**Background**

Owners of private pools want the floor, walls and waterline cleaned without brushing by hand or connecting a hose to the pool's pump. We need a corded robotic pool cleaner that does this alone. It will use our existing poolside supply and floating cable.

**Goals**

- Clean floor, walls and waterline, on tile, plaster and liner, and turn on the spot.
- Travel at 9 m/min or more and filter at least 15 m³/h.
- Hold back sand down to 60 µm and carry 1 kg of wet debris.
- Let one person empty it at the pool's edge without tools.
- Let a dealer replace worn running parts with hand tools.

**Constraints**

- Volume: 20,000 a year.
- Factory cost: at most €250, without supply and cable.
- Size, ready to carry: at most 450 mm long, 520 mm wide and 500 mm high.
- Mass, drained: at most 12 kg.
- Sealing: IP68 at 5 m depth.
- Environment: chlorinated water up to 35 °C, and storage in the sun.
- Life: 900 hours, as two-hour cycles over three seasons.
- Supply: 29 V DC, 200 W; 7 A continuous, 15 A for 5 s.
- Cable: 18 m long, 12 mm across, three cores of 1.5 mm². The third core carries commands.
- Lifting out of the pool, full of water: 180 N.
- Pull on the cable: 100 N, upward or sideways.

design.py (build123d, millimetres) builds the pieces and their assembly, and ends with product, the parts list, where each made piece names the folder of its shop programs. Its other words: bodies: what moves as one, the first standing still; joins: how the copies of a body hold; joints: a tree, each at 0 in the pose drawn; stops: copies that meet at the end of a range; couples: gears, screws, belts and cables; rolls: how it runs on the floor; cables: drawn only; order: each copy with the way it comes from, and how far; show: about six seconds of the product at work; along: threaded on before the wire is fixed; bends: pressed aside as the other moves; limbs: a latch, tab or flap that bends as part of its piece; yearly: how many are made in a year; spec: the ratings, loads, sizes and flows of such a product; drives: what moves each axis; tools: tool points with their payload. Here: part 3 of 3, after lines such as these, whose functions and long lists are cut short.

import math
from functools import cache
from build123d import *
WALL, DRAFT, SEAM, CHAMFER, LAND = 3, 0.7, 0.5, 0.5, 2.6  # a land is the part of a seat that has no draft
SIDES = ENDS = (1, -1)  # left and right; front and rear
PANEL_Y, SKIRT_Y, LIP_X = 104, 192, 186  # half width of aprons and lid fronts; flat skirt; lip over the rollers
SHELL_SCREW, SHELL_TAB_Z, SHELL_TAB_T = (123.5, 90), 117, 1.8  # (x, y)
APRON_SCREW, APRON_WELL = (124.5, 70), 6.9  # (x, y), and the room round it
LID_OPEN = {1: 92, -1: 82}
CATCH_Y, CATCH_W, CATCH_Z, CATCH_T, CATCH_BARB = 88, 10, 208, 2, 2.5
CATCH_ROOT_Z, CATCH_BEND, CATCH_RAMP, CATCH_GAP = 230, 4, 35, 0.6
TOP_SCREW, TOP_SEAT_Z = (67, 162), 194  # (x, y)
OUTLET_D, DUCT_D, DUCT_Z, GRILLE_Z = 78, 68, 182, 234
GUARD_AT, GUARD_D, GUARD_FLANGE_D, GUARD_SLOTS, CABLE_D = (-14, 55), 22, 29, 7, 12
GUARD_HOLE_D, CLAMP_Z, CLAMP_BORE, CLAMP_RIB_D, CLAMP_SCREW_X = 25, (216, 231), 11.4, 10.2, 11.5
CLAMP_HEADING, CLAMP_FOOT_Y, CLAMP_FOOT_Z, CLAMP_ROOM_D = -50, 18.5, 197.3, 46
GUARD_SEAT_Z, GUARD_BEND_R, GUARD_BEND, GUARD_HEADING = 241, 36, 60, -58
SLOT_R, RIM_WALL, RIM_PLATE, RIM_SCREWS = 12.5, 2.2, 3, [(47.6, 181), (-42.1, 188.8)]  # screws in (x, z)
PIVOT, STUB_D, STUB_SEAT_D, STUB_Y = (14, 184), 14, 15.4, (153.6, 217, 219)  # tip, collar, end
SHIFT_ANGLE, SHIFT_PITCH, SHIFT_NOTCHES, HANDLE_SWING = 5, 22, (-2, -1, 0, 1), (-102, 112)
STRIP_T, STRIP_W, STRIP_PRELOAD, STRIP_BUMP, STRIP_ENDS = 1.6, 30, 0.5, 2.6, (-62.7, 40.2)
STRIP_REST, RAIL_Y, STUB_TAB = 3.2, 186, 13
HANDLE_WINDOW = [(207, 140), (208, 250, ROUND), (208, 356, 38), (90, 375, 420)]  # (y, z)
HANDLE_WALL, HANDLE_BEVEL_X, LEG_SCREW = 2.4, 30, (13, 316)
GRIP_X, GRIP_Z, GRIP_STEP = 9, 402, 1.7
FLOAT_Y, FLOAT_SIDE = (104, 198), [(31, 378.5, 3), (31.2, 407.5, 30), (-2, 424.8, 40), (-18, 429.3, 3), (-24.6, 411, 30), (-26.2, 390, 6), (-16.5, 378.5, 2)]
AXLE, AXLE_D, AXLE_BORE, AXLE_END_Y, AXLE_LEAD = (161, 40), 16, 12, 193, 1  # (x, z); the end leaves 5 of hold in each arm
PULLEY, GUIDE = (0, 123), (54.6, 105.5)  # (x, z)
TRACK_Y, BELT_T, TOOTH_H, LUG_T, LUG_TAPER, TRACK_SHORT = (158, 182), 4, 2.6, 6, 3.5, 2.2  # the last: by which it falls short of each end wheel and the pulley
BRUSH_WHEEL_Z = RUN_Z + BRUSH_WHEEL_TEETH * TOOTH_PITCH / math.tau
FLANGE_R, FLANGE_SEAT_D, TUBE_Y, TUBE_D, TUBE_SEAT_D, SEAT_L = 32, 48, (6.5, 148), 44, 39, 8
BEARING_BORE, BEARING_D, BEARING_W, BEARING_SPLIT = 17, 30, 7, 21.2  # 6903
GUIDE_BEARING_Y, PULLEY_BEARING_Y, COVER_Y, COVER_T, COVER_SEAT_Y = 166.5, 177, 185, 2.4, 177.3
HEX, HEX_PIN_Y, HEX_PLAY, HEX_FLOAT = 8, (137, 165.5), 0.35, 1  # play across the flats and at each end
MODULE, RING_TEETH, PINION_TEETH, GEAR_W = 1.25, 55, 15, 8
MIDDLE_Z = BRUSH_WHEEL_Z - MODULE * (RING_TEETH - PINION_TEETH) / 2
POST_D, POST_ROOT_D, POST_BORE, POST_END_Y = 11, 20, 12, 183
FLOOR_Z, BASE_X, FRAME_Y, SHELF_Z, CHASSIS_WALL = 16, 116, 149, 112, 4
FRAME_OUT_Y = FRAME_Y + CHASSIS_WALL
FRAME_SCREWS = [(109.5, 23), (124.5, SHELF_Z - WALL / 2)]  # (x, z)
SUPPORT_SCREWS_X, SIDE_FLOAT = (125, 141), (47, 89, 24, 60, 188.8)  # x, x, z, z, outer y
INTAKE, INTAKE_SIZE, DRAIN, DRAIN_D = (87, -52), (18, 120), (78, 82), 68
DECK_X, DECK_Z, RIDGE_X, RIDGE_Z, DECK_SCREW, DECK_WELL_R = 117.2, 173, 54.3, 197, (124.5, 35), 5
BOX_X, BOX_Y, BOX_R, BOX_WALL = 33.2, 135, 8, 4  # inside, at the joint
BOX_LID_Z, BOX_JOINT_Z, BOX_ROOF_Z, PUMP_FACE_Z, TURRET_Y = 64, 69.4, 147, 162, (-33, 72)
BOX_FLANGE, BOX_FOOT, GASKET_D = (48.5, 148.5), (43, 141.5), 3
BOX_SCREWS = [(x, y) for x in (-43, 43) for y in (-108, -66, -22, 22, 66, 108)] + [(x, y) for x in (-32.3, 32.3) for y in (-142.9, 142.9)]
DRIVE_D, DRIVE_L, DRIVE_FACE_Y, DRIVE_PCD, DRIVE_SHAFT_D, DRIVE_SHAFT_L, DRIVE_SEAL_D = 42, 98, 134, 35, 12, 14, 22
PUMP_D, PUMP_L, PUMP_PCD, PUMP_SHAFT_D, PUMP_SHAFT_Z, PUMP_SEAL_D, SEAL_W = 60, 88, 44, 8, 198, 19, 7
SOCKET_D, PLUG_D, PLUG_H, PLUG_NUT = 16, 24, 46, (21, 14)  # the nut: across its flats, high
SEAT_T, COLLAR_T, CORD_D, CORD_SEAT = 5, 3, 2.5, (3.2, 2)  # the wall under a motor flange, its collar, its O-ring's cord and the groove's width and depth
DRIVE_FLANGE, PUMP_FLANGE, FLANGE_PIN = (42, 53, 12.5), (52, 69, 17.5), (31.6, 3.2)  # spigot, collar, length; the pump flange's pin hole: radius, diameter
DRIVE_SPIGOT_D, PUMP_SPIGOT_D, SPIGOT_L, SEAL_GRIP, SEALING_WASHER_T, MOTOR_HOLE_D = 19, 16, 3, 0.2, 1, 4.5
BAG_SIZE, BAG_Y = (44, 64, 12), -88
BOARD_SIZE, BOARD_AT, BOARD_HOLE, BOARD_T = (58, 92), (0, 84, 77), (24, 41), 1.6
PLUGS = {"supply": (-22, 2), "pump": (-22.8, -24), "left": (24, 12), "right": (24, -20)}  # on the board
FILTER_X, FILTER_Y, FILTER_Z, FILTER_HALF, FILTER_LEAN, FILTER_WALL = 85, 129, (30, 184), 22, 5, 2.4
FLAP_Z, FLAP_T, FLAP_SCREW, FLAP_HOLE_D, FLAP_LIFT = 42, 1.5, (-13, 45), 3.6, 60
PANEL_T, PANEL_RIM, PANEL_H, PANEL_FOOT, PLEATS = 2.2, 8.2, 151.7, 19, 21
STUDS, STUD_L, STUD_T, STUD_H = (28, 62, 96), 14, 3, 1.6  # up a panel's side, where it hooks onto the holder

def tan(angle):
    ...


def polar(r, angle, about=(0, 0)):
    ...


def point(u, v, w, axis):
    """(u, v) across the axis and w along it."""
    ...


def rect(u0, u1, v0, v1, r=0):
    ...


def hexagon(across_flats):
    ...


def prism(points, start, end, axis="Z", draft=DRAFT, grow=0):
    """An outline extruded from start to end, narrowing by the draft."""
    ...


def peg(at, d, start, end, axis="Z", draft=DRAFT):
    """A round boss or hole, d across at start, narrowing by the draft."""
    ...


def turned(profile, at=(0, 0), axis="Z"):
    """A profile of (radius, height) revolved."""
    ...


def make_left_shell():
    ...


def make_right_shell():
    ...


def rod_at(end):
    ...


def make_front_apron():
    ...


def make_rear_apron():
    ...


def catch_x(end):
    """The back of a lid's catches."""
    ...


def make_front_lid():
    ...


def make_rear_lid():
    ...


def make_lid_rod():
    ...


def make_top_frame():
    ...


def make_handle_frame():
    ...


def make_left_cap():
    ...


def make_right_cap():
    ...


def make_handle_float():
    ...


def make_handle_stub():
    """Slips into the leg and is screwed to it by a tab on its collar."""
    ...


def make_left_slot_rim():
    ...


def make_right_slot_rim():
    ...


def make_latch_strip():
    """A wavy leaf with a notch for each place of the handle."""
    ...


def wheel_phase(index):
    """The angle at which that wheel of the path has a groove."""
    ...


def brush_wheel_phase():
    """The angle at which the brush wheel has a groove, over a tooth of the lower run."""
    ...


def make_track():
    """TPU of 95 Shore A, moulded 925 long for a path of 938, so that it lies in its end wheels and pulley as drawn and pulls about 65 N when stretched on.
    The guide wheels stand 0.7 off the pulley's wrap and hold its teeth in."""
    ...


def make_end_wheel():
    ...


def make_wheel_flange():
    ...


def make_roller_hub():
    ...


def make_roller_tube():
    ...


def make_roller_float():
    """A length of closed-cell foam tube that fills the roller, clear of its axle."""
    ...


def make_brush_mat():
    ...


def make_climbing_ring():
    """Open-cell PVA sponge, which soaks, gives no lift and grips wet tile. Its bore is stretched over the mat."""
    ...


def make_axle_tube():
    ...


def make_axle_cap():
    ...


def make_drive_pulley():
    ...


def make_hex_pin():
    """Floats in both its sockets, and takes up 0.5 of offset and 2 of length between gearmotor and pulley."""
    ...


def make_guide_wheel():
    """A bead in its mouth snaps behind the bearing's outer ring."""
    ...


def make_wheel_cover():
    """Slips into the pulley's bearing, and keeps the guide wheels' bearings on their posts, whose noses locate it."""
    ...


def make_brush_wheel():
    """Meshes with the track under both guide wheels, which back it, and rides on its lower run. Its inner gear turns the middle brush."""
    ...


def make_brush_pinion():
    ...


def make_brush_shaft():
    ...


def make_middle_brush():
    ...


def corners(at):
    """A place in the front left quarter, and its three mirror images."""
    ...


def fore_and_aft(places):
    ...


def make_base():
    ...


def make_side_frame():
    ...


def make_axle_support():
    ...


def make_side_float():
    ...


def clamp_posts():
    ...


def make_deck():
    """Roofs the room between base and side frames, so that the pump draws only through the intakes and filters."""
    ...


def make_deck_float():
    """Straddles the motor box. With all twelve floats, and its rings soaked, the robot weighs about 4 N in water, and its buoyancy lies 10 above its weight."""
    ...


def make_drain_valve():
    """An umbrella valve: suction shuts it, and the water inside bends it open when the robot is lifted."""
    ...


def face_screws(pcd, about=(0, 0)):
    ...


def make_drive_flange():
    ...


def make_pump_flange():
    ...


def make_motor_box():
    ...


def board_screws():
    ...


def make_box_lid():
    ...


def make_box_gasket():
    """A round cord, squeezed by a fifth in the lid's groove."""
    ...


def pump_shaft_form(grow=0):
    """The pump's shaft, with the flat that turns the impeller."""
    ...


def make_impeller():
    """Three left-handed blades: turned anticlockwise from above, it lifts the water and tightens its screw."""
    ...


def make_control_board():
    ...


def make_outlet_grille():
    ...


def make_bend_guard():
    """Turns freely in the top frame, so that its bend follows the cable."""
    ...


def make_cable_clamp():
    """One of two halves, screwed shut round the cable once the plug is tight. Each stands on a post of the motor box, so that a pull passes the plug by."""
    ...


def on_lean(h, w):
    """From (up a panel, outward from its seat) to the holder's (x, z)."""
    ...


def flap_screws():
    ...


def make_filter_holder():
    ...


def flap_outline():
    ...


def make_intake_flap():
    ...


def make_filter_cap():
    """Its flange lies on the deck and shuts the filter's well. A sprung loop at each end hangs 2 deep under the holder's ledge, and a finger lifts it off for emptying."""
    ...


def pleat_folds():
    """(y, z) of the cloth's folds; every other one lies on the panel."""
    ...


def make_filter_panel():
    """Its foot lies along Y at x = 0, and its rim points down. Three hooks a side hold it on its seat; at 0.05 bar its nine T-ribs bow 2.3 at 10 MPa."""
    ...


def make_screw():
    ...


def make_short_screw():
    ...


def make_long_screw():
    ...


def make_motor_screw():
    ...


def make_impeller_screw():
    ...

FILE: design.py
def ring(bore, outside, width):
    with BuildPart() as piece:
        with BuildSketch():
            Circle(outside / 2)
            Circle(bore / 2, mode=Mode.SUBTRACT)
        extrude(amount=width)
    return piece.part


def make_sealing_washer():
    return ring(4.9, 8.6, SEALING_WASHER_T)


def make_wheel_washer():
    return ring(4.3, 12, 1)


def make_bearing_inner():
    return ring(BEARING_BORE, BEARING_SPLIT, BEARING_W)


def make_bearing_outer():
    return ring(BEARING_SPLIT + 0.1, BEARING_D, BEARING_W)


def lip_seal(shaft, outside):
    r, big = shaft / 2, (outside + SEAL_GRIP) / 2
    with BuildPart() as piece:
        add(turned([(r + 0.3, 0), (big, 0), (big, SEAL_W), (big - 1.3, SEAL_W), (big - 1.3, 1.5), (r + 2, 1.5), (r + 2, SEAL_W - 1), (r + 0.6, SEAL_W - 1), (r, SEAL_W - 2.2), (r, 1)]))
    return piece.part


def make_drive_seal():
    return lip_seal(DRIVE_SHAFT_D, DRIVE_SEAL_D)


def make_pump_seal():
    return lip_seal(PUMP_SHAFT_D, PUMP_SEAL_D)

def o_ring(bore):
    with BuildPart() as piece:
        Torus((bore + CORD_D) / 2, CORD_D / 2)
    return piece.part


def make_drive_oring():
    return o_ring(DRIVE_FLANGE[0])


def make_pump_oring():
    return o_ring(PUMP_FLANGE[0])


def motor_spigot(d, face):
    """Centres a motor in its flange."""
    return turned([(0, face), (d / 2, face), (d / 2, face + SPIGOT_L - CHAMFER), (d / 2 - CHAMFER, face + SPIGOT_L), (0, face + SPIGOT_L)])


def make_drive_motor():
    face, r = DRIVE_FACE_Y, DRIVE_D / 2
    with BuildPart() as piece:
        add(turned([(0, face - DRIVE_L), (r - 3, face - DRIVE_L), (r - 2, face - DRIVE_L + 10), (r - 0.4, face - DRIVE_L + 10), (r - 0.4, face - 34), (r, face - 34), (r, face), (0, face)]))
        add([prism(rect(-r, r, -r, r, 2), face - 6, face, draft=0), motor_spigot(DRIVE_SPIGOT_D, face)])
        add([peg(at, 4, face, face - 8, draft=0) for at in face_screws(DRIVE_PCD)] + [peg((0, 0), DRIVE_SHAFT_D + 0.06, face + SPIGOT_L, face - 16, draft=0)], mode=Mode.SUBTRACT)
    return piece.part


def make_drive_shaft():
    r, end = DRIVE_SHAFT_D / 2, DRIVE_FACE_Y + DRIVE_SHAFT_L
    with BuildPart() as piece:
        add(turned([(0, DRIVE_FACE_Y - 16), (r, DRIVE_FACE_Y - 16), (r, end - 0.8), (r - 0.5, end), (0, end)]))
        add(prism(hexagon(HEX + HEX_PLAY), HEX_PIN_Y[0] - HEX_FLOAT, end, draft=0), mode=Mode.SUBTRACT)
    return piece.part


def make_pump_motor():
    face, r = PUMP_FACE_Z, PUMP_D / 2
    with BuildPart() as piece:
        add(turned([(0, face - PUMP_L), (10, face - PUMP_L), (11, face - PUMP_L + 4), (r - 2, face - PUMP_L + 4), (r, face - PUMP_L + 6), (r, face - 1), (r - 1, face), (0, face)]))
        add(motor_spigot(PUMP_SPIGOT_D, face))
        add([peg(at, 4, face, face - 9, draft=0) for at in face_screws(PUMP_PCD)] + [peg((0, 0), PUMP_SHAFT_D + 0.06, face + SPIGOT_L, face - 60, draft=0)], mode=Mode.SUBTRACT)
    return piece.part


def make_pump_shaft():
    with BuildPart() as piece:
        add([pump_shaft_form(), peg((0, 0), PUMP_SHAFT_D, PUMP_FACE_Z, PUMP_FACE_Z - 60, draft=0)])
        add(peg((0, 0), 4, PUMP_SHAFT_Z, PUMP_SHAFT_Z - 10, draft=0), mode=Mode.SUBTRACT)
    return piece.part


def make_cable_socket():
    """Its flange and gasket lie on z = 0."""
    with BuildPart() as piece:
        add(turned([(0, -13), (SOCKET_D / 2, -13), (SOCKET_D / 2, 0), (12.5, 0), (12.5, 4), (10, 4), (10, 13), (7, 13), (7, 3), (0, 3)]))
    return piece.part


def make_socket_nut():
    with BuildPart() as piece:
        add(prism(hexagon(22), 0, 5, draft=0) - peg((0, 0), SOCKET_D, 0, 5, draft=0))
    return piece.part


def make_cable_plug():
    """A keyed plug with its grommet, under a long white nut whose hexagon stands above the deck."""
    r, (flats, high) = PLUG_D / 2, PLUG_NUT
    with BuildPart() as piece:
        add(turned([(0, 3.2), (6.9, 3.2), (6.9, 13), (10, 13), (10, 5), (r, 5), (r, PLUG_H - high), (0, PLUG_H - high)]))
        add(prism(hexagon(flats), PLUG_H - high, PLUG_H, draft=0) & peg((0, 0), PLUG_D - 0.2, 0, PLUG_H, draft=0))
    return piece.part


def make_desiccant_bag():
    with BuildPart() as piece:
        Box(*BAG_SIZE, align=(Align.CENTER, Align.CENTER, Align.MIN))
        fillet(piece.edges(), 4)
    return piece.part


def make_filter_cloth():
    """Pleated; it lies in the panel's rim, over its ribs."""
    folds = pleat_folds()
    with BuildPart() as piece:
        add(prism(folds + [(y, z - 0.5) for y, z in folds[::-1]], PANEL_FOOT + 2.1, PANEL_H - 2.5, "X", 0))
    return piece.part


# Places


def across(at, side, phase=0, y=0):
    """The place, at (x, z), of a piece whose own Z points outward on that side."""
    x, z = polar(1, phase)
    return Plane((at[0], side * y, at[1]), x_dir=(x, 0, z), z_dir=(0, side, 0)).location


def from_inside(at, side, y):
    return across(at, -side, 0, -y)


def from_below(at, z):
    return Location((*at, z), (180, 0, 0))


def half_turn(end):
    return Rot(0, 0, 90 - 90 * end)


def panel_place(end, face):
    x, z = polar(1, FILTER_LEAN)
    return FILTERS[end] * half_turn(face) * Plane(point(*on_lean(0, 0), 0, "Y"), x_dir=(-z, 0, x), z_dir=(x, 0, z)).location


QUARTERS = [(end, side) for end in ENDS for side in SIDES]
FILTERS = {end: half_turn(end) * Pos(FILTER_X, 0, 0) for end in ENDS}
ROOF_Z, DRIVE_PAD_Y, PUMP_PAD_Z = PUMP_FACE_Z + BOX_WALL, DRIVE_FACE_Y + SEAT_T, PUMP_FACE_Z + SEAT_T
PINION_PHASE = (brush_wheel_phase() + 90) * RING_TEETH / PINION_TEETH - 90

if __name__ == "__main__":
    rollers = [across((end * AXLE[0], AXLE[1]), side, wheel_phase(2 - 2 * end)) for end, side in QUARTERS]
    guides = [across((end * GUIDE[0], GUIDE[1]), side) for end, side in QUARTERS]
    pulleys = [across(PULLEY, side, wheel_phase(2)) for side in SIDES]
    pinions = [across((0, MIDDLE_Z), side, PINION_PHASE) for side in SIDES]
    bearings = [place * Pos(0, 0, GUIDE_BEARING_Y) for place in guides] + [place * Pos(0, 0, PULLEY_BEARING_Y) for place in pulleys]
    motor_screws = [across(at, side, 0, DRIVE_PAD_Y + COLLAR_T) for side in SIDES for at in face_screws(DRIVE_PCD, PULLEY)] + [Pos(*at, PUMP_PAD_Z + COLLAR_T) for at in face_screws(PUMP_PCD)]
    clamps = [Pos(*GUARD_AT, 0) * Rot(0, 0, CLAMP_HEADING) * half_turn(side) for side in SIDES]
    panels = [panel_place(end, face) for end, face in QUARTERS]
    screw, short_screw, motor_screw, sealing_washer = make_screw(), make_short_screw(), make_motor_screw(), make_sealing_washer()
    side_frame, axle_support, side_float, drain_valve = make_side_frame(), make_axle_support(), make_side_float(), make_drain_valve()
    drive_motor, drive_shaft, drive_seal, hex_pin, drive_pulley = make_drive_motor(), make_drive_shaft(), make_drive_seal(), make_hex_pin(), make_drive_pulley()
    guide_wheel, bearing_inner, bearing_outer, wheel_cover, track = make_guide_wheel(), make_bearing_inner(), make_bearing_outer(), make_wheel_cover(), make_track()
    end_wheel, wheel_flange, roller_tube, roller_hub = make_end_wheel(), make_wheel_flange(), make_roller_tube(), make_roller_hub()
    brush_mat, climbing_ring, axle_tube, axle_cap = make_brush_mat(), make_climbing_ring(), make_axle_tube(), make_axle_cap()
    brush_wheel, wheel_washer, brush_pinion, brush_shaft, middle_brush = make_brush_wheel(), make_wheel_washer(), make_brush_pinion(), make_brush_shaft(), make_middle_brush()
    filter_holder, intake_flap, filter_panel, filter_cloth, filter_cap = make_filter_holder(), make_intake_flap(), make_filter_panel(), make_filter_cloth(), make_filter_cap()
    lid_rod, latch_strip, handle_stub, handle_float, cable_clamp = make_lid_rod(), make_latch_strip(), make_handle_stub(), make_handle_float(), make_cable_clamp()
    long_screw, deck_float, roller_float = make_long_screw(), make_deck_float(), make_roller_float()
    drive_flange, drive_oring, pump_seal = make_drive_flange(), make_drive_oring(), make_pump_seal()
    assembly = Compound(children=[
        Location() * make_base(),  # Base-1
        *[half_turn(side) * side_frame for side in SIDES],  # Side frame
        *[across(at, side, 0, FRAME_OUT_Y) * screw for side in SIDES for at in fore_and_aft(FRAME_SCREWS)],  # Frame screw
        *[half_turn(end) * axle_support for end in ENDS],  # Axle support
        *[Pos(end * x, 0, SHELF_Z) * screw for end in ENDS for x in SUPPORT_SCREWS_X],  # Support screw
        *[half_turn(end) * Pos(*DRAIN, FLOOR_Z) * drain_valve for end in ENDS],  # Drain valve
        *[across((end * sum(SIDE_FLOAT[:2]) / 2, sum(SIDE_FLOAT[2:4]) / 2), side) * side_float for end, side in QUARTERS],  # Side float
        Location() * make_motor_box(),  # Motor box-1
        Location() * make_box_lid(),  # Box lid-1
        Location() * make_box_gasket(),  # Box gasket-1
        *[from_below(at, BOX_LID_Z) * screw for at in BOX_SCREWS],  # Box screw
        *[from_below(at, BOX_LID_Z - WALL) * long_screw for at in corners(BOX_FOOT)],  # Foot screw
        Pos(BOARD_AT) * make_control_board(),  # Control board-1
        *[Pos(*at, BOARD_AT[2] + BOARD_T) * short_screw for at in board_screws()],  # Board screw
        Pos(0, BAG_Y, BOX_LID_Z + WALL) * make_desiccant_bag(),  # Desiccant bag-1
        *[across(PULLEY, side) * drive_motor for side in SIDES],  # Drive motor
        *[place * drive_shaft for place in pulleys],  # Drive shaft
        *[across(PULLEY, side) * drive_flange for side in SIDES],  # Drive flange
        *[across(PULLEY, side, 0, DRIVE_PAD_Y - CORD_SEAT[1] / 2) * drive_oring for side in SIDES],  # Drive O-ring
        *[across(PULLEY, side, 0, DRIVE_FACE_Y + DRIVE_FLANGE[2] - CHAMFER - SEAL_W) * drive_seal for side in SIDES],  # Drive seal
        Location() * make_pump_motor(),  # Pump motor-1
        Location() * make_pump_shaft(),  # Pump shaft-1
        Location() * make_pump_flange(),  # Pump flange-1
        Pos(0, 0, PUMP_PAD_Z - CORD_SEAT[1] / 2) * make_pump_oring(),  # Pump O-ring-1
        *[Pos(0, 0, PUMP_FACE_Z + PUMP_FLANGE[2] - CHAMFER - k * SEAL_W) * pump_seal for k in (2, 1)],  # Pump seal
        *[place * sealing_washer for place in motor_screws],  # Sealing washer
        *[place * Pos(0, 0, SEALING_WASHER_T) * motor_screw for place in motor_screws],  # Motor screw
        Location() * make_impeller(),  # Impeller-1
        Pos(0, 0, PUMP_SHAFT_Z + WALL) * make_impeller_screw(),  # Impeller screw-1
        Pos(*GUARD_AT, ROOF_Z) * make_cable_socket(),  # Cable socket-1
        from_below(GUARD_AT, PUMP_FACE_Z) * make_socket_nut(),  # Socket nut-1
        Pos(*GUARD_AT, ROOF_Z) * make_cable_plug(),  # Cable plug-1
        Location() * make_deck(),  # Deck-1
        *[half_turn(side) * deck_float for side in SIDES],  # Deck float
        *[Pos(*at, SHELF_Z + WALL) * screw for at in corners(DECK_SCREW)],  # Deck screw
        *[place * hex_pin for place in pulleys],  # Hexagon pin
        *[place * drive_pulley for place in pulleys],  # Drive pulley
        *[place * guide_wheel for place in guides],  # Guide wheel
        *[place * bearing_inner for place in bearings],  # Inner ring
        *[place * bearing_outer for place in bearings],  # Outer ring
        *[across((0, 0), side, 90 + 90 * side) * wheel_cover for side in SIDES],  # Wheel cover
        *[place * Pos(0, 0, COVER_SEAT_Y) * screw for place in guides],  # Cover screw
        *[Location((0, side * sum(TRACK_Y) / 2, 0), (90, 0, 0)) * track for side in SIDES],  # Track
        *[place * end_wheel for place in rollers],  # End wheel
        *[place * wheel_flange for place in rollers],  # Wheel flange
        *[place * Pos(0, 0, sum(TUBE_Y) / 2) * roller_tube for place in rollers],  # Roller tube
        *[place * Pos(0, 0, sum(TUBE_Y) / 2) * roller_float for place in rollers],  # Roller float
        *[place * roller_hub for place in rollers],  # Roller hub
        *[place * brush_mat for place in rollers],  # Brush mat
        *[place * climbing_ring for place in rollers],  # Climbing ring
        *[across((end * AXLE[0], AXLE[1]), 1) * axle_tube for end in ENDS],  # Axle tube
        *[place * axle_cap for place in rollers],  # Axle cap
        *[across((0, BRUSH_WHEEL_Z), side, brush_wheel_phase()) * brush_wheel for side in SIDES],  # Brush wheel
        *[across((0, BRUSH_WHEEL_Z), side, 0, POST_END_Y) * wheel_washer for side in SIDES],  # Wheel washer
        *[across((0, BRUSH_WHEEL_Z), side, 0, POST_END_Y + 1) * screw for side in SIDES],  # Wheel screw
        *[place * brush_pinion for place in pinions],  # Brush pinion
        *[place * brush_shaft for place in pinions],  # Brush shaft
        *[place * middle_brush for place in pinions],  # Middle brush
        Location() * make_front_apron(),  # Front apron-1
        Location() * make_rear_apron(),  # Rear apron-1
        *[Pos(*at, SHELF_Z + WALL) * screw for at in corners(APRON_SCREW)],  # Apron screw
        *[across(rod_at(end), 1) * lid_rod for end in ENDS],  # Lid rod
        Location() * make_left_shell(),  # Left shell-1
        Location() * make_right_shell(),  # Right shell-1
        *[Pos(*at, SHELL_TAB_Z + SHELL_TAB_T + 0.03) * screw for at in corners(SHELL_SCREW)],  # Shell screw
        Location() * make_left_slot_rim(),  # Left slot rim-1
        Location() * make_right_slot_rim(),  # Right slot rim-1
        *[across(at, side, 0, FRAME_OUT_Y + RIM_PLATE) * screw for at in RIM_SCREWS for side in SIDES],  # Rim screw
        *[across(PIVOT, -1, -SHIFT_ANGLE, -side * (FRAME_OUT_Y + STRIP_W / 2)) * latch_strip for side in SIDES],  # Latch strip
        Location() * make_top_frame(),  # Top frame-1
        *[Pos(*at, TOP_SEAT_Z + WALL) * screw for at in corners(TOP_SCREW)],  # Top screw
        Location() * make_outlet_grille(),  # Outlet grille-1
        Location((*GUARD_AT, GUARD_SEAT_Z), (0, 0, GUARD_HEADING)) * make_bend_guard(),  # Bend guard-1
        *[place * cable_clamp for place in clamps],  # Cable clamp
        *[place * across((-CLAMP_SCREW_X, sum(CLAMP_Z) / 2), 1, 0, WALL) * screw for place in clamps],  # Clamp screw
        *[Pos(*at, CLAMP_FOOT_Z + WALL) * screw for at in clamp_posts()],  # Post screw
        Location() * make_front_lid(),  # Front lid-1
        Location() * make_rear_lid(),  # Rear lid-1
        *[FILTERS[end] * filter_holder for end in ENDS],  # Filter holder
        *[FILTERS[end] * Pos(0, 0, FLAP_Z) * intake_flap for end in ENDS],  # Intake flap
        *[FILTERS[end] * Pos(*at, FLAP_Z + FLAP_T) * short_screw for end in ENDS for at in flap_screws()],  # Flap screw
        *[place * filter_panel for place in panels],  # Filter panel
        *[place * filter_cloth for place in panels],  # Filter cloth
        *[FILTERS[end] * filter_cap for end in ENDS],  # Filter cap
        Location() * make_handle_frame(),  # Handle frame-1
        *[across(PIVOT, side, 90) * handle_stub for side in SIDES],  # Handle stub
        *[across(PIVOT, side, 90) * Pos(STUB_TAB, 0, STUB_Y[2]) * short_screw for side in SIDES],  # Stub screw
        *[Pos(0, side * sum(FLOAT_Y) / 2, 0) * handle_float for side in SIDES],  # Handle float
        Location() * make_left_cap(),  # Left cap-1
        Location() * make_right_cap(),  # Right cap-1
        *[from_inside(LEG_SCREW, side, HANDLE_WINDOW[1][0]) * screw for side in SIDES],  # Handle screw
    ])


# The product

UP, DOWN, AHEAD, LEFT, RIGHT = [0, 0, 1], [0, 0, -1], [1, 0, 0], [0, 1, 0], [0, -1, 0]
HANDS, PLACES = {1: "left", -1: "right"}, {1: "front", -1: "rear"}
WHITE, NAVY, GREY, BLACK, BLUE = "#e4e8ee plastic", "#1f3660 plastic", "#cfd3d2 plastic", "black plastic", "#1336a8 rubber"
MADE = [
    ("ASA", WHITE, ["Left shell", "Right shell", "Front apron", "Rear apron", "Front lid", "Rear lid", "Handle frame", "Left slot rim", "Right slot rim"]),
    ("ASA", NAVY, ["Top frame", "Left cap", "Right cap", "Outlet grille"]),
    ("ABS", GREY, ["Base", "Side frame", "Deck"]),
    ("acetal (POM)", WHITE, ["End wheel", "Wheel flange", "Roller hub", "Drive pulley", "Guide wheel", "Brush wheel", "Brush pinion", "Handle stub", "Axle support"]),
    ("PBT-GF30", WHITE, ["Latch strip"]),
    ("PP", WHITE, ["Roller tube", "Filter holder", "Filter panel", "Filter cap"]),
    ("PP-GF30", BLACK, ["Motor box", "Box lid"]),
    ("PA6-GF30", BLACK, ["Impeller", "Cable clamp"]),
    ("PC", "clear", ["Wheel cover"]),
    ("PVC", WHITE, ["Axle tube"]),
    ("TPU", "#b4b9b0 rubber", ["Track"]),
    ("TPE", BLUE, ["Brush mat", "Middle brush"]),
    ("TPE", "white rubber", ["Axle cap"]),
    ("rubber EPDM", "black rubber", ["Bend guard", "Drain valve", "Intake flap"]),
    ("rubber NBR", "black rubber", ["Box gasket"]),
    ("foam", "white foam", ["Climbing ring", "Handle float", "Side float", "Deck float", "Roller float"]),
    ("stainless steel 316", "stainless steel", ["Lid rod", "Hexagon pin", "Brush shaft"]),
    ("aluminium 6061-T6", "black anodised aluminium", ["Drive flange", "Pump flange"]),
    ("FR4", "green plastic", ["Control board"]),
]
GEARMOTOR = "geared brushed DC motor 42 mm, 24 V 25 W, 50:1, square face, hexagon-socket shaft, with Hall encoder and thermal cut-out"
PUMP_MOTOR = "brushed motor 60 mm, 24 V 85 W 2800 rpm, hard-chromed shaft, with thermal cut-out"
BEARING = "open ball bearing 6903, 17 x 30 x 7, acetal races and glass balls"
CONNECTOR = "IP68 three-pole connector, 16 A, M16 panel thread"


def copies(name, *numbers):
    return [f"{name}-{k}" for k in numbers]


def all_of(name, count):
    return copies(name, *range(1, count + 1))


def tapped(places, start, end):
    return [{"male": False, "d": 4, "pitch": 0.7, "from": [*at, start], "to": [*at, end]} for at in places]


def put(names, way=UP, travel=40, **more):
    return {"put": [names] if isinstance(names, str) else names, "from": list(way), "travel": travel, **more}


def outward(side):
    return [0, side, 0]


def axle(name, at, side):
    return {"name": name, "type": "hinge", "on": "chassis", "moves": name, "at": [at[0], side * sum(TRACK_Y) / 2, at[1]], "axis": LEFT}


def lid_open(end):
    return {f"{PLACES[end].title()} lid-1": [end * 130, 0, 30]}


def lead(d, finish, *points):
    return {"d": d, "finish": finish, "through": [["chassis", [round(v, 1) for v in at], list(way)] for at, way in points]}


def plug(name, along=0):
    return (BOARD_AT[0] + PLUGS[name][0], BOARD_AT[1] + PLUGS[name][1] + along, BOARD_AT[2] + BOARD_T + 6), DOWN


def on_bend(angle):
    """A point of the cable that far round the guard's bend, and its direction."""
    cos, sin = polar(1, angle)
    return (*polar(GUARD_BEND_R * (1 - cos), GUARD_HEADING, GUARD_AT), GUARD_SEAT_Z + 2 + GUARD_BEND_R * sin), (*polar(sin, GUARD_HEADING), cos)


pieces = {name: {"folder": name.lower().replace(" ", "_"), "material": material, "finish": finish} for material, finish, names in MADE for name in names}
pieces["Latch strip"]["flexible"] = True
pieces |= {name: {"bought": "TAPPING 3.5x13", "material": "stainless steel 316"} for name in (
    "Frame screw", "Deck screw", "Support screw", "Box screw", "Cover screw", "Wheel screw", "Apron screw", "Shell screw", "Rim screw", "Top screw", "Clamp screw", "Post screw", "Handle screw")}
pieces |= {name: {"bought": "TAPPING 3.5x9.5", "material": "stainless steel 316"} for name in ("Board screw", "Flap screw", "Stub screw")}
pieces |= {
    "Motor screw": {"bought": "ISO7045 M4x16", "material": "stainless steel 316"},  # this and the next with a thread-locking patch
    "Impeller screw": {"bought": "ISO7045 M4x10", "material": "stainless steel 316"},
    "Foot screw": {"bought": "TAPPING 3.5x19", "material": "stainless steel 316"},
    "Sealing washer": {"bought": "bonded seal M4, 4.9 x 8.6 x 1, stainless with NBR lip", "material": "stainless steel 316", "finish": "stainless steel"},
    "Wheel washer": {"bought": "large washer ISO 7093 M4, A4", "material": "stainless steel 316", "finish": "stainless steel"},
    "Drive motor": {"bought": GEARMOTOR, "finish": "zinc steel", "material": "steel", "grams": 620, "threads": tapped(face_screws(DRIVE_PCD), DRIVE_FACE_Y, DRIVE_FACE_Y - 8)},
    "Drive shaft": {"bought": GEARMOTOR, "finish": "stainless steel", "material": "stainless steel 316", "grams": 25},
    "Pump motor": {"bought": PUMP_MOTOR, "finish": "zinc steel", "material": "steel", "grams": 1250, "threads": tapped(face_screws(PUMP_PCD), PUMP_FACE_Z, PUMP_FACE_Z - 9)},
    "Pump shaft": {"bought": PUMP_MOTOR, "finish": "stainless steel", "material": "stainless steel 316", "grams": 35, "threads": tapped([(0, 0)], PUMP_SHAFT_Z, PUMP_SHAFT_Z - 10)},
    "Drive seal": {"bought": "twin-lip shaft seal 12 x 22 x 7, NBR, stainless spring", "finish": "black rubber", "material": "rubber NBR", "grams": 3},
    "Pump seal": {"bought": "twin-lip pressure shaft seal 8 x 19 x 7, NBR, stainless spring, 2 bar at 3000 rpm", "finish": "black rubber", "material": "rubber NBR", "grams": 3},  # two in tandem, packed with grease
    "Drive O-ring": {"bought": f"ORING {DRIVE_FLANGE[0]}x{CORD_D}", "material": "rubber EPDM"},
    "Pump O-ring": {"bought": f"ORING {PUMP_FLANGE[0]}x{CORD_D}", "material": "rubber EPDM"},
    "Inner ring": {"bought": BEARING, "finish": WHITE, "material": "acetal (POM)", "grams": 2},
    "Outer ring": {"bought": BEARING, "finish": WHITE, "material": "acetal (POM)", "grams": 4},
    "Cable socket": {"bought": "socket of an " + CONNECTOR, "finish": BLACK, "material": "PA6", "grams": 12, "threads": [{"male": True, "d": SOCKET_D, "pitch": 1.5, "from": [0, 0, 0], "to": [0, 0, -13]}]},
    "Socket nut": {"bought": "lock nut M16 x 1.5, nylon", "finish": WHITE, "material": "PA6", "grams": 2, "threads": [{"male": False, "d": SOCKET_D, "pitch": 1.5, "from": [0, 0, 0], "to": [0, 0, 5]}]},
    "Cable plug": {"bought": "plug of an " + CONNECTOR, "finish": WHITE, "material": "PA6", "grams": 18, "threads": [{"male": False, "d": 20, "pitch": 1.5, "from": [0, 0, 5], "to": [0, 0, 13]}]},
    "Desiccant bag": {"bought": "silica gel sachet, 25 g", "finish": "white fabric", "material": "fabric", "grams": 25},
    "Filter cloth": {"bought": "pleated polypropylene filter cloth, 50 micron", "finish": "white fabric", "material": "PP", "grams": 19},
}
pieces["Cable socket"]["threads"].append({"male": True, "d": 20, "pitch": 1.5, "from": [0, 0, 13], "to": [0, 0, 4]})

bodies = {"chassis": ["Base-1"], "pump": ["Pump shaft-1", "Impeller-1", "Impeller screw-1"],
          "handle": ["Handle frame-1", "Left cap-1", "Right cap-1", *all_of("Handle stub", 2), *all_of("Stub screw", 2), *all_of("Handle float", 2), *all_of("Handle screw", 2)]}
joins = [["Pump seal-1", "Pump flange-1", "press"], ["Pump seal-2", "Pump flange-1", "press"], ["Outlet grille-1", "Top frame-1", "snap"], ["Bend guard-1", "Top frame-1", "snap"], ["Desiccant bag-1", "Box lid-1", "press"]]
joints = [{"name": "pump", "type": "hinge", "on": "chassis", "moves": "pump", "at": [0, 0, PUMP_FACE_Z], "axis": UP},
          {"name": "handle", "type": "turn-slide", "on": "chassis", "moves": "handle", "at": [PIVOT[0], 0, PIVOT[1]], "axis": [1, 0, -tan(SHIFT_ANGLE)], "about": LEFT,
           "range": {"slide": [SHIFT_NOTCHES[0] * SHIFT_PITCH, SHIFT_NOTCHES[-1] * SHIFT_PITCH], "turn": list(HANDLE_SWING)}, "holds_by": ["Latch strip-1", "Handle stub-1"]}]
# Both strips hold the slide, the swing is free, and the legs spring so that each may take another notch
couples, stops, limbs, rollers_built, filters_built, rims_built, side_steps = [], [], [], [], [], [], []
for k, (end, side) in enumerate(QUARTERS, 1):
    name, drive, n = f"{PLACES[end]} {HANDS[side]}", f"{HANDS[side]} drive", SIDES.index(side) + 1
    bodies[f"{name} roller"] = [f"{piece}-{k}" for piece in ("Roller tube", "Roller float", "Brush mat", "Climbing ring", "Roller hub", "End wheel", "Wheel flange")]
    bodies[f"{name} guide"] = [f"Guide wheel-{k}", f"Outer ring-{k}"]
    joins += [[f"{a}-{k}", f"{b}-{k}", "snap"] for a, b in (("End wheel", "Roller tube"), ("Roller hub", "Roller tube"), ("Wheel flange", "End wheel"), ("Guide wheel", "Outer ring"))]
    joins += [[f"{a}-{k}", f"{b}-{k}", "press"] for a, b in (("Brush mat", "Roller tube"), ("Climbing ring", "Brush mat"), ("Roller float", "Roller tube"))]
    joins += [[f"Inner ring-{k}", f"Side frame-{n}", "press"], [f"Axle cap-{k}", f"Axle tube-{ENDS.index(end) + 1}", "press"], [f"Filter cloth-{k}", f"Filter panel-{k}", "weld"]]
    joints += [axle(f"{name} roller", (end * AXLE[0], AXLE[1]), side), axle(f"{name} guide", (end * GUIDE[0], GUIDE[1]), side)]
    couples += [{"follows": f"{name} roller", "drive": drive, "between": [f"End wheel-{k}", f"Drive pulley-{n}"], "belt": f"Track-{n}"},
                {"follows": f"{name} guide", "drive": drive, "between": [f"Guide wheel-{k}", f"Drive pulley-{n}"], "belt": f"Track-{n}", "crossed": True}]
    rollers_built += [{"group": f"{name} roller", "steps": [{"put": [f"Roller tube-{k}"]}, put(f"Roller float-{k}", outward(side), 140), put(f"Brush mat-{k}", outward(side), 150), put(f"Climbing ring-{k}", outward(side), 60),
                                                          put(f"Roller hub-{k}", outward(-side), 15), put(f"End wheel-{k}", outward(side), 15), put(f"Wheel flange-{k}", outward(side), 15)]}]
for n, side in enumerate(SIDES, 1):
    hand, out, quarters = HANDS[side], outward(side), (n, n + 2)
    bodies[f"{hand} drive"] = [f"Drive shaft-{n}", f"Hexagon pin-{n}", f"Drive pulley-{n}", f"Outer ring-{n + 4}"]
    bodies[f"{hand} brush wheel"], bodies[f"{hand} brush"] = [f"Brush wheel-{n}"], [f"Brush shaft-{n}", f"Brush pinion-{n}", f"Middle brush-{n}"]
    joins += [[f"Drive seal-{n}", f"Drive flange-{n}", "press"], [f"Outer ring-{n + 4}", f"Drive pulley-{n}", "press"], [f"Brush pinion-{n}", f"Brush shaft-{n}", "press"],
              [f"Middle brush-{n}", f"Brush shaft-{n}", "press"], [f"Deck float-{n}", "Deck-1", "press"], [f"{hand.title()} shell-1", f"Side frame-{n}", "snap"]]
    joints += [axle(f"{hand} drive", PULLEY, side), axle(f"{hand} brush wheel", (0, BRUSH_WHEEL_Z), side), axle(f"{hand} brush", (0, MIDDLE_Z), side)]
    couples += [{"follows": f"{hand} brush wheel", "drive": f"{hand} drive", "between": [f"Brush wheel-{n}", f"Drive pulley-{n}"], "belt": f"Track-{n}"},
                {"follows": f"{hand} brush", "drive": f"{hand} brush wheel", "ratio": RING_TEETH / PINION_TEETH, "between": [f"Brush pinion-{n}", f"Brush wheel-{n}"]}]
    side_steps += [put(f"Middle brush-{n}", DOWN, 60), put(f"Brush shaft-{n}", out, 170), put(f"Brush pinion-{n}", out), put(f"Brush wheel-{n}", out), put(f"Wheel washer-{n}", out, 10), put(f"Wheel screw-{n}", out, 20),
                   put(f"Hexagon pin-{n}", out), put(f"Drive pulley-{n}", out), put([f"Inner ring-{n + 4}", f"Outer ring-{n + 4}"], out, 15)]
    side_steps += [{"put": [f"Track-{n}"], "in_place": "wound"}]  # endless, and laid slack over the wheels' flanges; the guide wheels then stretch it
    for k in quarters:  # the bearing goes into its wheel by the outer ring, and onto its post by the inner one
        side_steps += [{"group": f"guide {k}", "steps": [{"put": [f"Guide wheel-{k}"]}, put([f"Inner ring-{k}", f"Outer ring-{k}"], outward(-side), 20)]}, put(f"@guide {k}", out, 30)]
    side_steps += [put(f"Wheel cover-{n}", out, 20), put(copies("Cover screw", *quarters), out, 30), put(copies("Side float", *quarters), out)]
    rims_built += [{"group": f"{hand} rim", "steps": [{"put": [f"{hand.title()} slot rim-1"]}, put(f"Latch strip-{n}", outward(-side), 20)]}, put(f"@{hand} rim", out, 70), put(copies("Rim screw", *quarters), out, 70)]
for n, end in enumerate(ENDS, 1):
    place, (x, z), sheets = PLACES[end], rod_at(end), (2 * n - 1, 2 * n)
    flap_fixing, lift = copies("Flap screw", *range(3 * n - 2, 3 * n + 1)), STUD_L + 4
    bodies[f"{place} lid"] = [f"{place.title()} lid-1"]
    bodies[f"{place} filter"] = [f"Filter holder-{n}", f"Intake flap-{n}", f"Filter cap-{n}", *flap_fixing, *copies("Filter panel", *sheets), *copies("Filter cloth", *sheets)]
    joins += [[f"Drain valve-{n}", "Base-1", "snap"], [f"Filter cap-{n}", f"Filter holder-{n}", "snap"]]
    joints += [{"name": f"{place} lid", "type": "hinge", "on": "chassis", "moves": f"{place} lid", "at": [x, 0, z], "axis": [0, end, 0], "range": [0, LID_OPEN[end]], "after": {f"{place} catch": CATCH_BEND}},  # a pull on the lid cams its catches aside
               {"name": f"{place} filter", "type": "slide", "on": "chassis", "moves": f"{place} filter", "at": [end * FILTER_X, 0, FILTER_Z[0]], "axis": UP, "range": [0, 160], "comes_out": True, "holds_by": "hand", "after": {f"{place} lid": LID_OPEN[end]}}]
    stops.append({"joint": f"{place} lid", "at": LID_OPEN[end], "between": [f"{place.title()} lid-1", f"{place.title()} apron-1"]})
    back, (x0, y0, _), (x1, y1, _) = catch_x(end), *flap_outline()[::2]
    root, reach = INTAKE[0] - FILTER_X - INTAKE_SIZE[0] / 2, sorted((end * (back - 3), end * (back + 3)))
    limbs += [{"name": f"{place} catch", "of": f"{place.title()} lid-1", "box": [[reach[0], -CATCH_Y - CATCH_W, CATCH_Z - 7], [reach[1], CATCH_Y + CATCH_W, CATCH_ROOT_Z]],
               "at": [end * (back + CATCH_T / 2), 0, CATCH_ROOT_Z], "axis": [0, -end, 0], "range": [0, CATCH_BEND]},
              {"name": f"{place} flap", "of": f"Intake flap-{n}", "box": [[root, y0 - 1, -1], [x1 + 1, y1 + 1, FLAP_T + 1]],
               "at": [end * (FILTER_X + root), 0, FLAP_Z + FLAP_T / 2], "axis": [0, -end, 0], "range": [0, FLAP_LIFT]}]
    for k, face in zip(sheets, ENDS):
        filters_built.append({"group": f"filter sheet {k}", "steps": [{"put": [f"Filter panel-{k}"]}, put(f"Filter cloth-{k}", [-end * face, 0, -tan(FILTER_LEAN)], 15)]})
    filters_built += [{"group": f"{place} filter", "steps": [{"put": [f"Filter holder-{n}"]}, put(f"Intake flap-{n}", UP, 160), put(flap_fixing, UP, 160),
                                                           *(put(f"@filter sheet {k}", path=[[-end * face * lift * tan(FILTER_LEAN), 0, lift], [end * face * 30, 0, 0]]) for k, face in zip(sheets, ENDS)), put(f"Filter cap-{n}", UP, 40)]},
                      put(f"@{place} filter", UP, 220, aside=lid_open(end))]

motor_unit = [
    {"put": ["Motor box-1"]}, put("Cable socket-1", UP, 50), put("Socket nut-1", DOWN, 100),
    *(step for n, side in enumerate(SIDES, 1) for step in (
        {"put": [f"Drive motor-{n}", f"Drive shaft-{n}"], "path": [[0, -side * (DRIVE_SHAFT_L + 3), 0], [0, 0, -90]]}, put(f"Drive O-ring-{n}", outward(side), 15),
        {"group": f"drive flange {n}", "steps": [{"put": [f"Drive flange-{n}"]}, put(f"Drive seal-{n}", outward(side), 15)]}, put(f"@drive flange {n}", outward(side), 20),
        put(copies("Sealing washer", *range(4 * n - 3, 4 * n + 1)), outward(side), 15), put(copies("Motor screw", *range(4 * n - 3, 4 * n + 1)), outward(side), 25))),
    put("Pump O-ring-1"), {"group": "pump flange", "steps": [{"put": ["Pump flange-1"]}, put("Pump seal-1", UP, 20), put("Pump seal-2", UP, 15)]}, put("@pump flange"),
    put(["Pump motor-1", "Pump shaft-1"], DOWN, 130), put(copies("Sealing washer", 9, 10, 11, 12)), put(copies("Motor screw", 9, 10, 11, 12)),
    {"group": "box lid", "steps": [{"put": ["Box lid-1"]}, put("Box gasket-1", UP, 15), put("Desiccant bag-1"), put("Control board-1"), put(all_of("Board screw", 4))]},
    put("@box lid", DOWN), put(all_of("Box screw", len(BOX_SCREWS)), DOWN, 20), put("Impeller-1"), put("Impeller screw-1"),
]

product = {
    "name": "Robotic pool cleaner",
    "yearly": 20000,
    "pieces": pieces,
    "bodies": bodies,
    "joins": joins,
    "joints": joints,
    "stops": stops,
    "couples": couples,
    "limbs": limbs,
    "bends": [[f"Latch strip-{n}", f"Handle stub-{n}"] for n in (1, 2)],
    "rolls": {"along": AHEAD, "wheels": [[f"{PLACES[end]} {HANDS[side]} roller", f"Climbing ring-{k}"] for k, (end, side) in enumerate(QUARTERS, 1)], "driven_by": "front left roller"},  # it stands on the 32 lugs of its tracks' lower runs, and steers by their two speeds
    "drives": [*({"joint": f"{HANDS[side]} drive", "by": [f"Drive motor-{n}", f"Drive shaft-{n}"], "rated": 2.5, "peak": 5, "speed": 420} for n, side in enumerate(SIDES, 1)),
               {"joint": "pump", "by": ["Pump motor-1", "Pump shaft-1"], "rated": 0.29, "peak": 0.6, "speed": 16800}],
    "tools": [{"on": f"Filter holder-{n}", "at": [end * FILTER_X, 0, FLAP_Z], "payload_kg": 0.5} for n, end in enumerate(ENDS, 1)],

    # Electrics. The poolside supply, with its switch and timer, is left out; its switch stops everything.
    # 29 V, 7 A, and 15 A for 5 s: supply, floating cable (3 x 1.5 mm2, 0.42 ohm), plug and socket of 16 A, three cores of 1.5 mm2, J1 of 18 A, fuse F1 of 15 A.
    # With all three motors at their rating the board draws 6.8 A at 26.1 V, and pulses 24 V to each. The third core carries the commands at supply level, to transceiver U9.
    # 5 V, 0.05 A: step-down converter U2, for U5, U7 and both encoders. 3.3 V, 20 mA: regulator U5, for the controller U1 and the tilt and turn sensor U6.
    # Pump motor, 4.5 A, 9 A peak, started on a ramp: switch Q1 with its shunt, amplifier U8 and freewheel diode, J2, two cores of 1 mm2.
    # Left and right gearmotor, 1.4 A, 2.7 A peak: H-bridges U3 and U4, J3 and J4, six-core leads that also serve the encoders.
    # Each lead in the box lies in a loop, which lets the lid hang 80 below its seat while the plugs are mated.
    "cables": [  # the floating cable runs on for 18 m, through a swivel and a float
        lead(CABLE_D, "#1565b8 rubber", ((*GUARD_AT, ROOF_Z + PLUG_H), UP), *(on_bend(angle) for angle in (0, 30, 60, 90)),
             ((24, -25, 272), (0.35, -0.92, -0.2)), ((76, -185, 237), (0.3, -0.93, -0.2)), ((140, -360, 204), (0.33, -0.93, -0.14)), ((215, -570, 181), (0.33, -0.94, -0.1))),
        *(lead(2.6, f"{colour} rubber", ((GUARD_AT[0] + 3 * k, GUARD_AT[1], ROOF_Z - 13), DOWN), ((x, 74, 137), LEFT), ((x, 113, 137), LEFT), ((x, 124, 126), DOWN), ((x, 113, 115), RIGHT), plug("supply", -7.5 * k))
          for k, x, colour in ((-1, -29.8, "red"), (0, -27, "black"), (1, -24.2, "yellow"))),
        *(lead(2.4, f"{colour} rubber", ((12, 27.5, z), (0.3, 0.95, 0)), ((14, 50, z), LEFT), ((14, 114, z), LEFT), ((3, 125, z), (-1, 0, 0)), ((-8, 114, z), RIGHT), ((-8, 78, z), RIGHT), plug("pump", 2 * k))
          for k, z, colour in ((1, 96, "red"), (-1, 99, "black"))),
        lead(4, "grey rubber", ((15, 41, 134), (0.9, 0.4, 0.1)), ((27.5, 60, 136), LEFT), ((27.5, 109, 136), LEFT), ((27.5, 122, 123), DOWN), ((27, 109, 110), RIGHT), plug("left")),
        lead(4, "grey rubber", ((13, -41, 110), (0.6, 0, -0.8)), ((20, -41, 86), DOWN), ((20, -24, 72), LEFT), ((22, 18, 72), LEFT), ((25, 32, 86), UP), ((24.5, 48, 100), LEFT), plug("right")),
    ],
    "order": [
        {"put": ["Base-1"]}, put(all_of("Drain valve", 2), DOWN, 15), put(all_of("Axle support", 2), DOWN, 100), put(all_of("Support screw", 4)),
        {"group": "motor unit", "steps": motor_unit}, put("@motor unit", UP, 80), put(all_of("Foot screw", 4), DOWN, 70),
        put("Side frame-2", RIGHT), put(copies("Frame screw", 5, 6, 7, 8), RIGHT, 50), *rollers_built,
        *(step for n, end in enumerate(ENDS, 1) for step in (  # one hand holds the right roller while the other pushes the axle in; the left one then slides onto it
            put(f"@{PLACES[end]} right roller", DOWN, 90), put(f"Axle tube-{n}", LEFT, 2 * AXLE_END_Y + 5), put(f"@{PLACES[end]} left roller", LEFT, AXLE_END_Y + 5))),
        put("Side frame-1", LEFT), put(copies("Frame screw", 1, 2, 3, 4), LEFT, 50), put(copies("Axle cap", 1, 3), LEFT, 15), put(copies("Axle cap", 2, 4), RIGHT, 15),
        *side_steps,
        {"group": "deck", "steps": [{"put": ["Deck-1"]}, put(all_of("Deck float", 2), DOWN, 100)]}, put("@deck", UP, 135), put(all_of("Deck screw", 4), UP, 70),
        put("Cable plug-1"),  # it has been passed through the top frame, which waits further up the cable with the bend guard
        *(put(f"Cable clamp-{n}", (*polar(side, CLAMP_HEADING + 90), 0), 20) for n, side in enumerate(SIDES, 1)),
        *(put(f"Clamp screw-{n}", (*polar(side, CLAMP_HEADING + 90), 0), 25) for n, side in enumerate(SIDES, 1)), put(all_of("Post screw", 2), UP, 50),
        put(["Front apron-1", "Rear apron-1"], UP, 120), put(all_of("Apron screw", 4), UP, 60),
        {"group": "top", "steps": [{"put": ["Top frame-1"]}, put("Outlet grille-1", UP, 15)]}, put("@top", UP, 100), put(all_of("Top screw", 4), UP, 50), put("Bend guard-1", UP, 15),
        *({"put": [f"{PLACES[end].title()} lid-1"], "path": [[end * 3, 0, 2], [0, 0, 130]]} for end in ENDS), put(all_of("Lid rod", 2), LEFT, 2 * PANEL_Y + 60),
        *(put(f"{HANDS[side].title()} shell-1", outward(side), 110) for side in SIDES),
        *(put(copies("Shell screw", 2 * n - 1, 2 * n), UP, 130, aside=lid_open(end)) for n, end in enumerate(ENDS, 1)),
        *filters_built, *rims_built,
        put("Handle frame-1", UP, 130),
        *(step for n, side in enumerate(SIDES, 1) for step in (put(f"Handle stub-{n}", outward(side), 80), put(f"Stub screw-{n}", outward(side), 20), put(f"Handle float-{n}", outward(side), 150),
                                                             put(f"{HANDS[side].title()} cap-1", outward(side)), put(f"Handle screw-{n}", outward(-side), 20))),
    ],
    "show": [
        {"move": {"left drive": 600, "right drive": 600, "pump": 1800, "front flap": FLAP_LIFT, "rear flap": FLAP_LIFT}, "seconds": 1.8, "steady": True},
        {"move": {"left drive": 0, "right drive": 0, "pump": 3600, "handle.turn": 25}, "seconds": 1.8, "steady": True},
        {"move": {"handle.turn": -60, "handle.slide": -SHIFT_PITCH, "front flap": 0, "rear flap": 0, "front catch": CATCH_BEND}, "seconds": 0.7},
        {"move": {"front lid": LID_OPEN[1]}, "seconds": 0.7}, {"move": {"front filter": 130}, "seconds": 0.6}, {"move": {"front filter": 0}, "seconds": 0.5},
        {"move": {"front lid": 0}, "seconds": 0.5}, {"move": {"front catch": 0, "handle.turn": 0, "handle.slide": 0}, "seconds": 0.6},
    ],
    "spec": {"grams": 10500, "volts": 29, "watts": 200, "ip": 68, "depth_m": 5,
             "loads": [{"on": "Handle frame-1", "newtons": 180, "way": UP, "at": [20, 0, GRIP_Z - 24]},  # lifted from the pool, full of water
                       {"on": "Cable clamp-1", "newtons": 100, "way": UP, "at": [*polar(CLAMP_BORE / 2, CLAMP_HEADING + 90, GUARD_AT), sum(CLAMP_Z) / 2]},  # a pull on the cable
                       {"on": "Top frame-1", "newtons": 100, "way": LEFT, "at": [GUARD_AT[0], GUARD_AT[1] + GUARD_HOLE_D / 2, GUARD_SEAT_Z - WALL / 2]}],  # and the same to the side
             "flows": [{"of": "water", "bar": 0.05, "in": [end * INTAKE[0], end * INTAKE[1], FLOOR_Z + 2], "out": [21, 5, GRILLE_Z - 2], "open": {f"{PLACES[end]} flap": FLAP_LIFT}} for end in ENDS]},
}
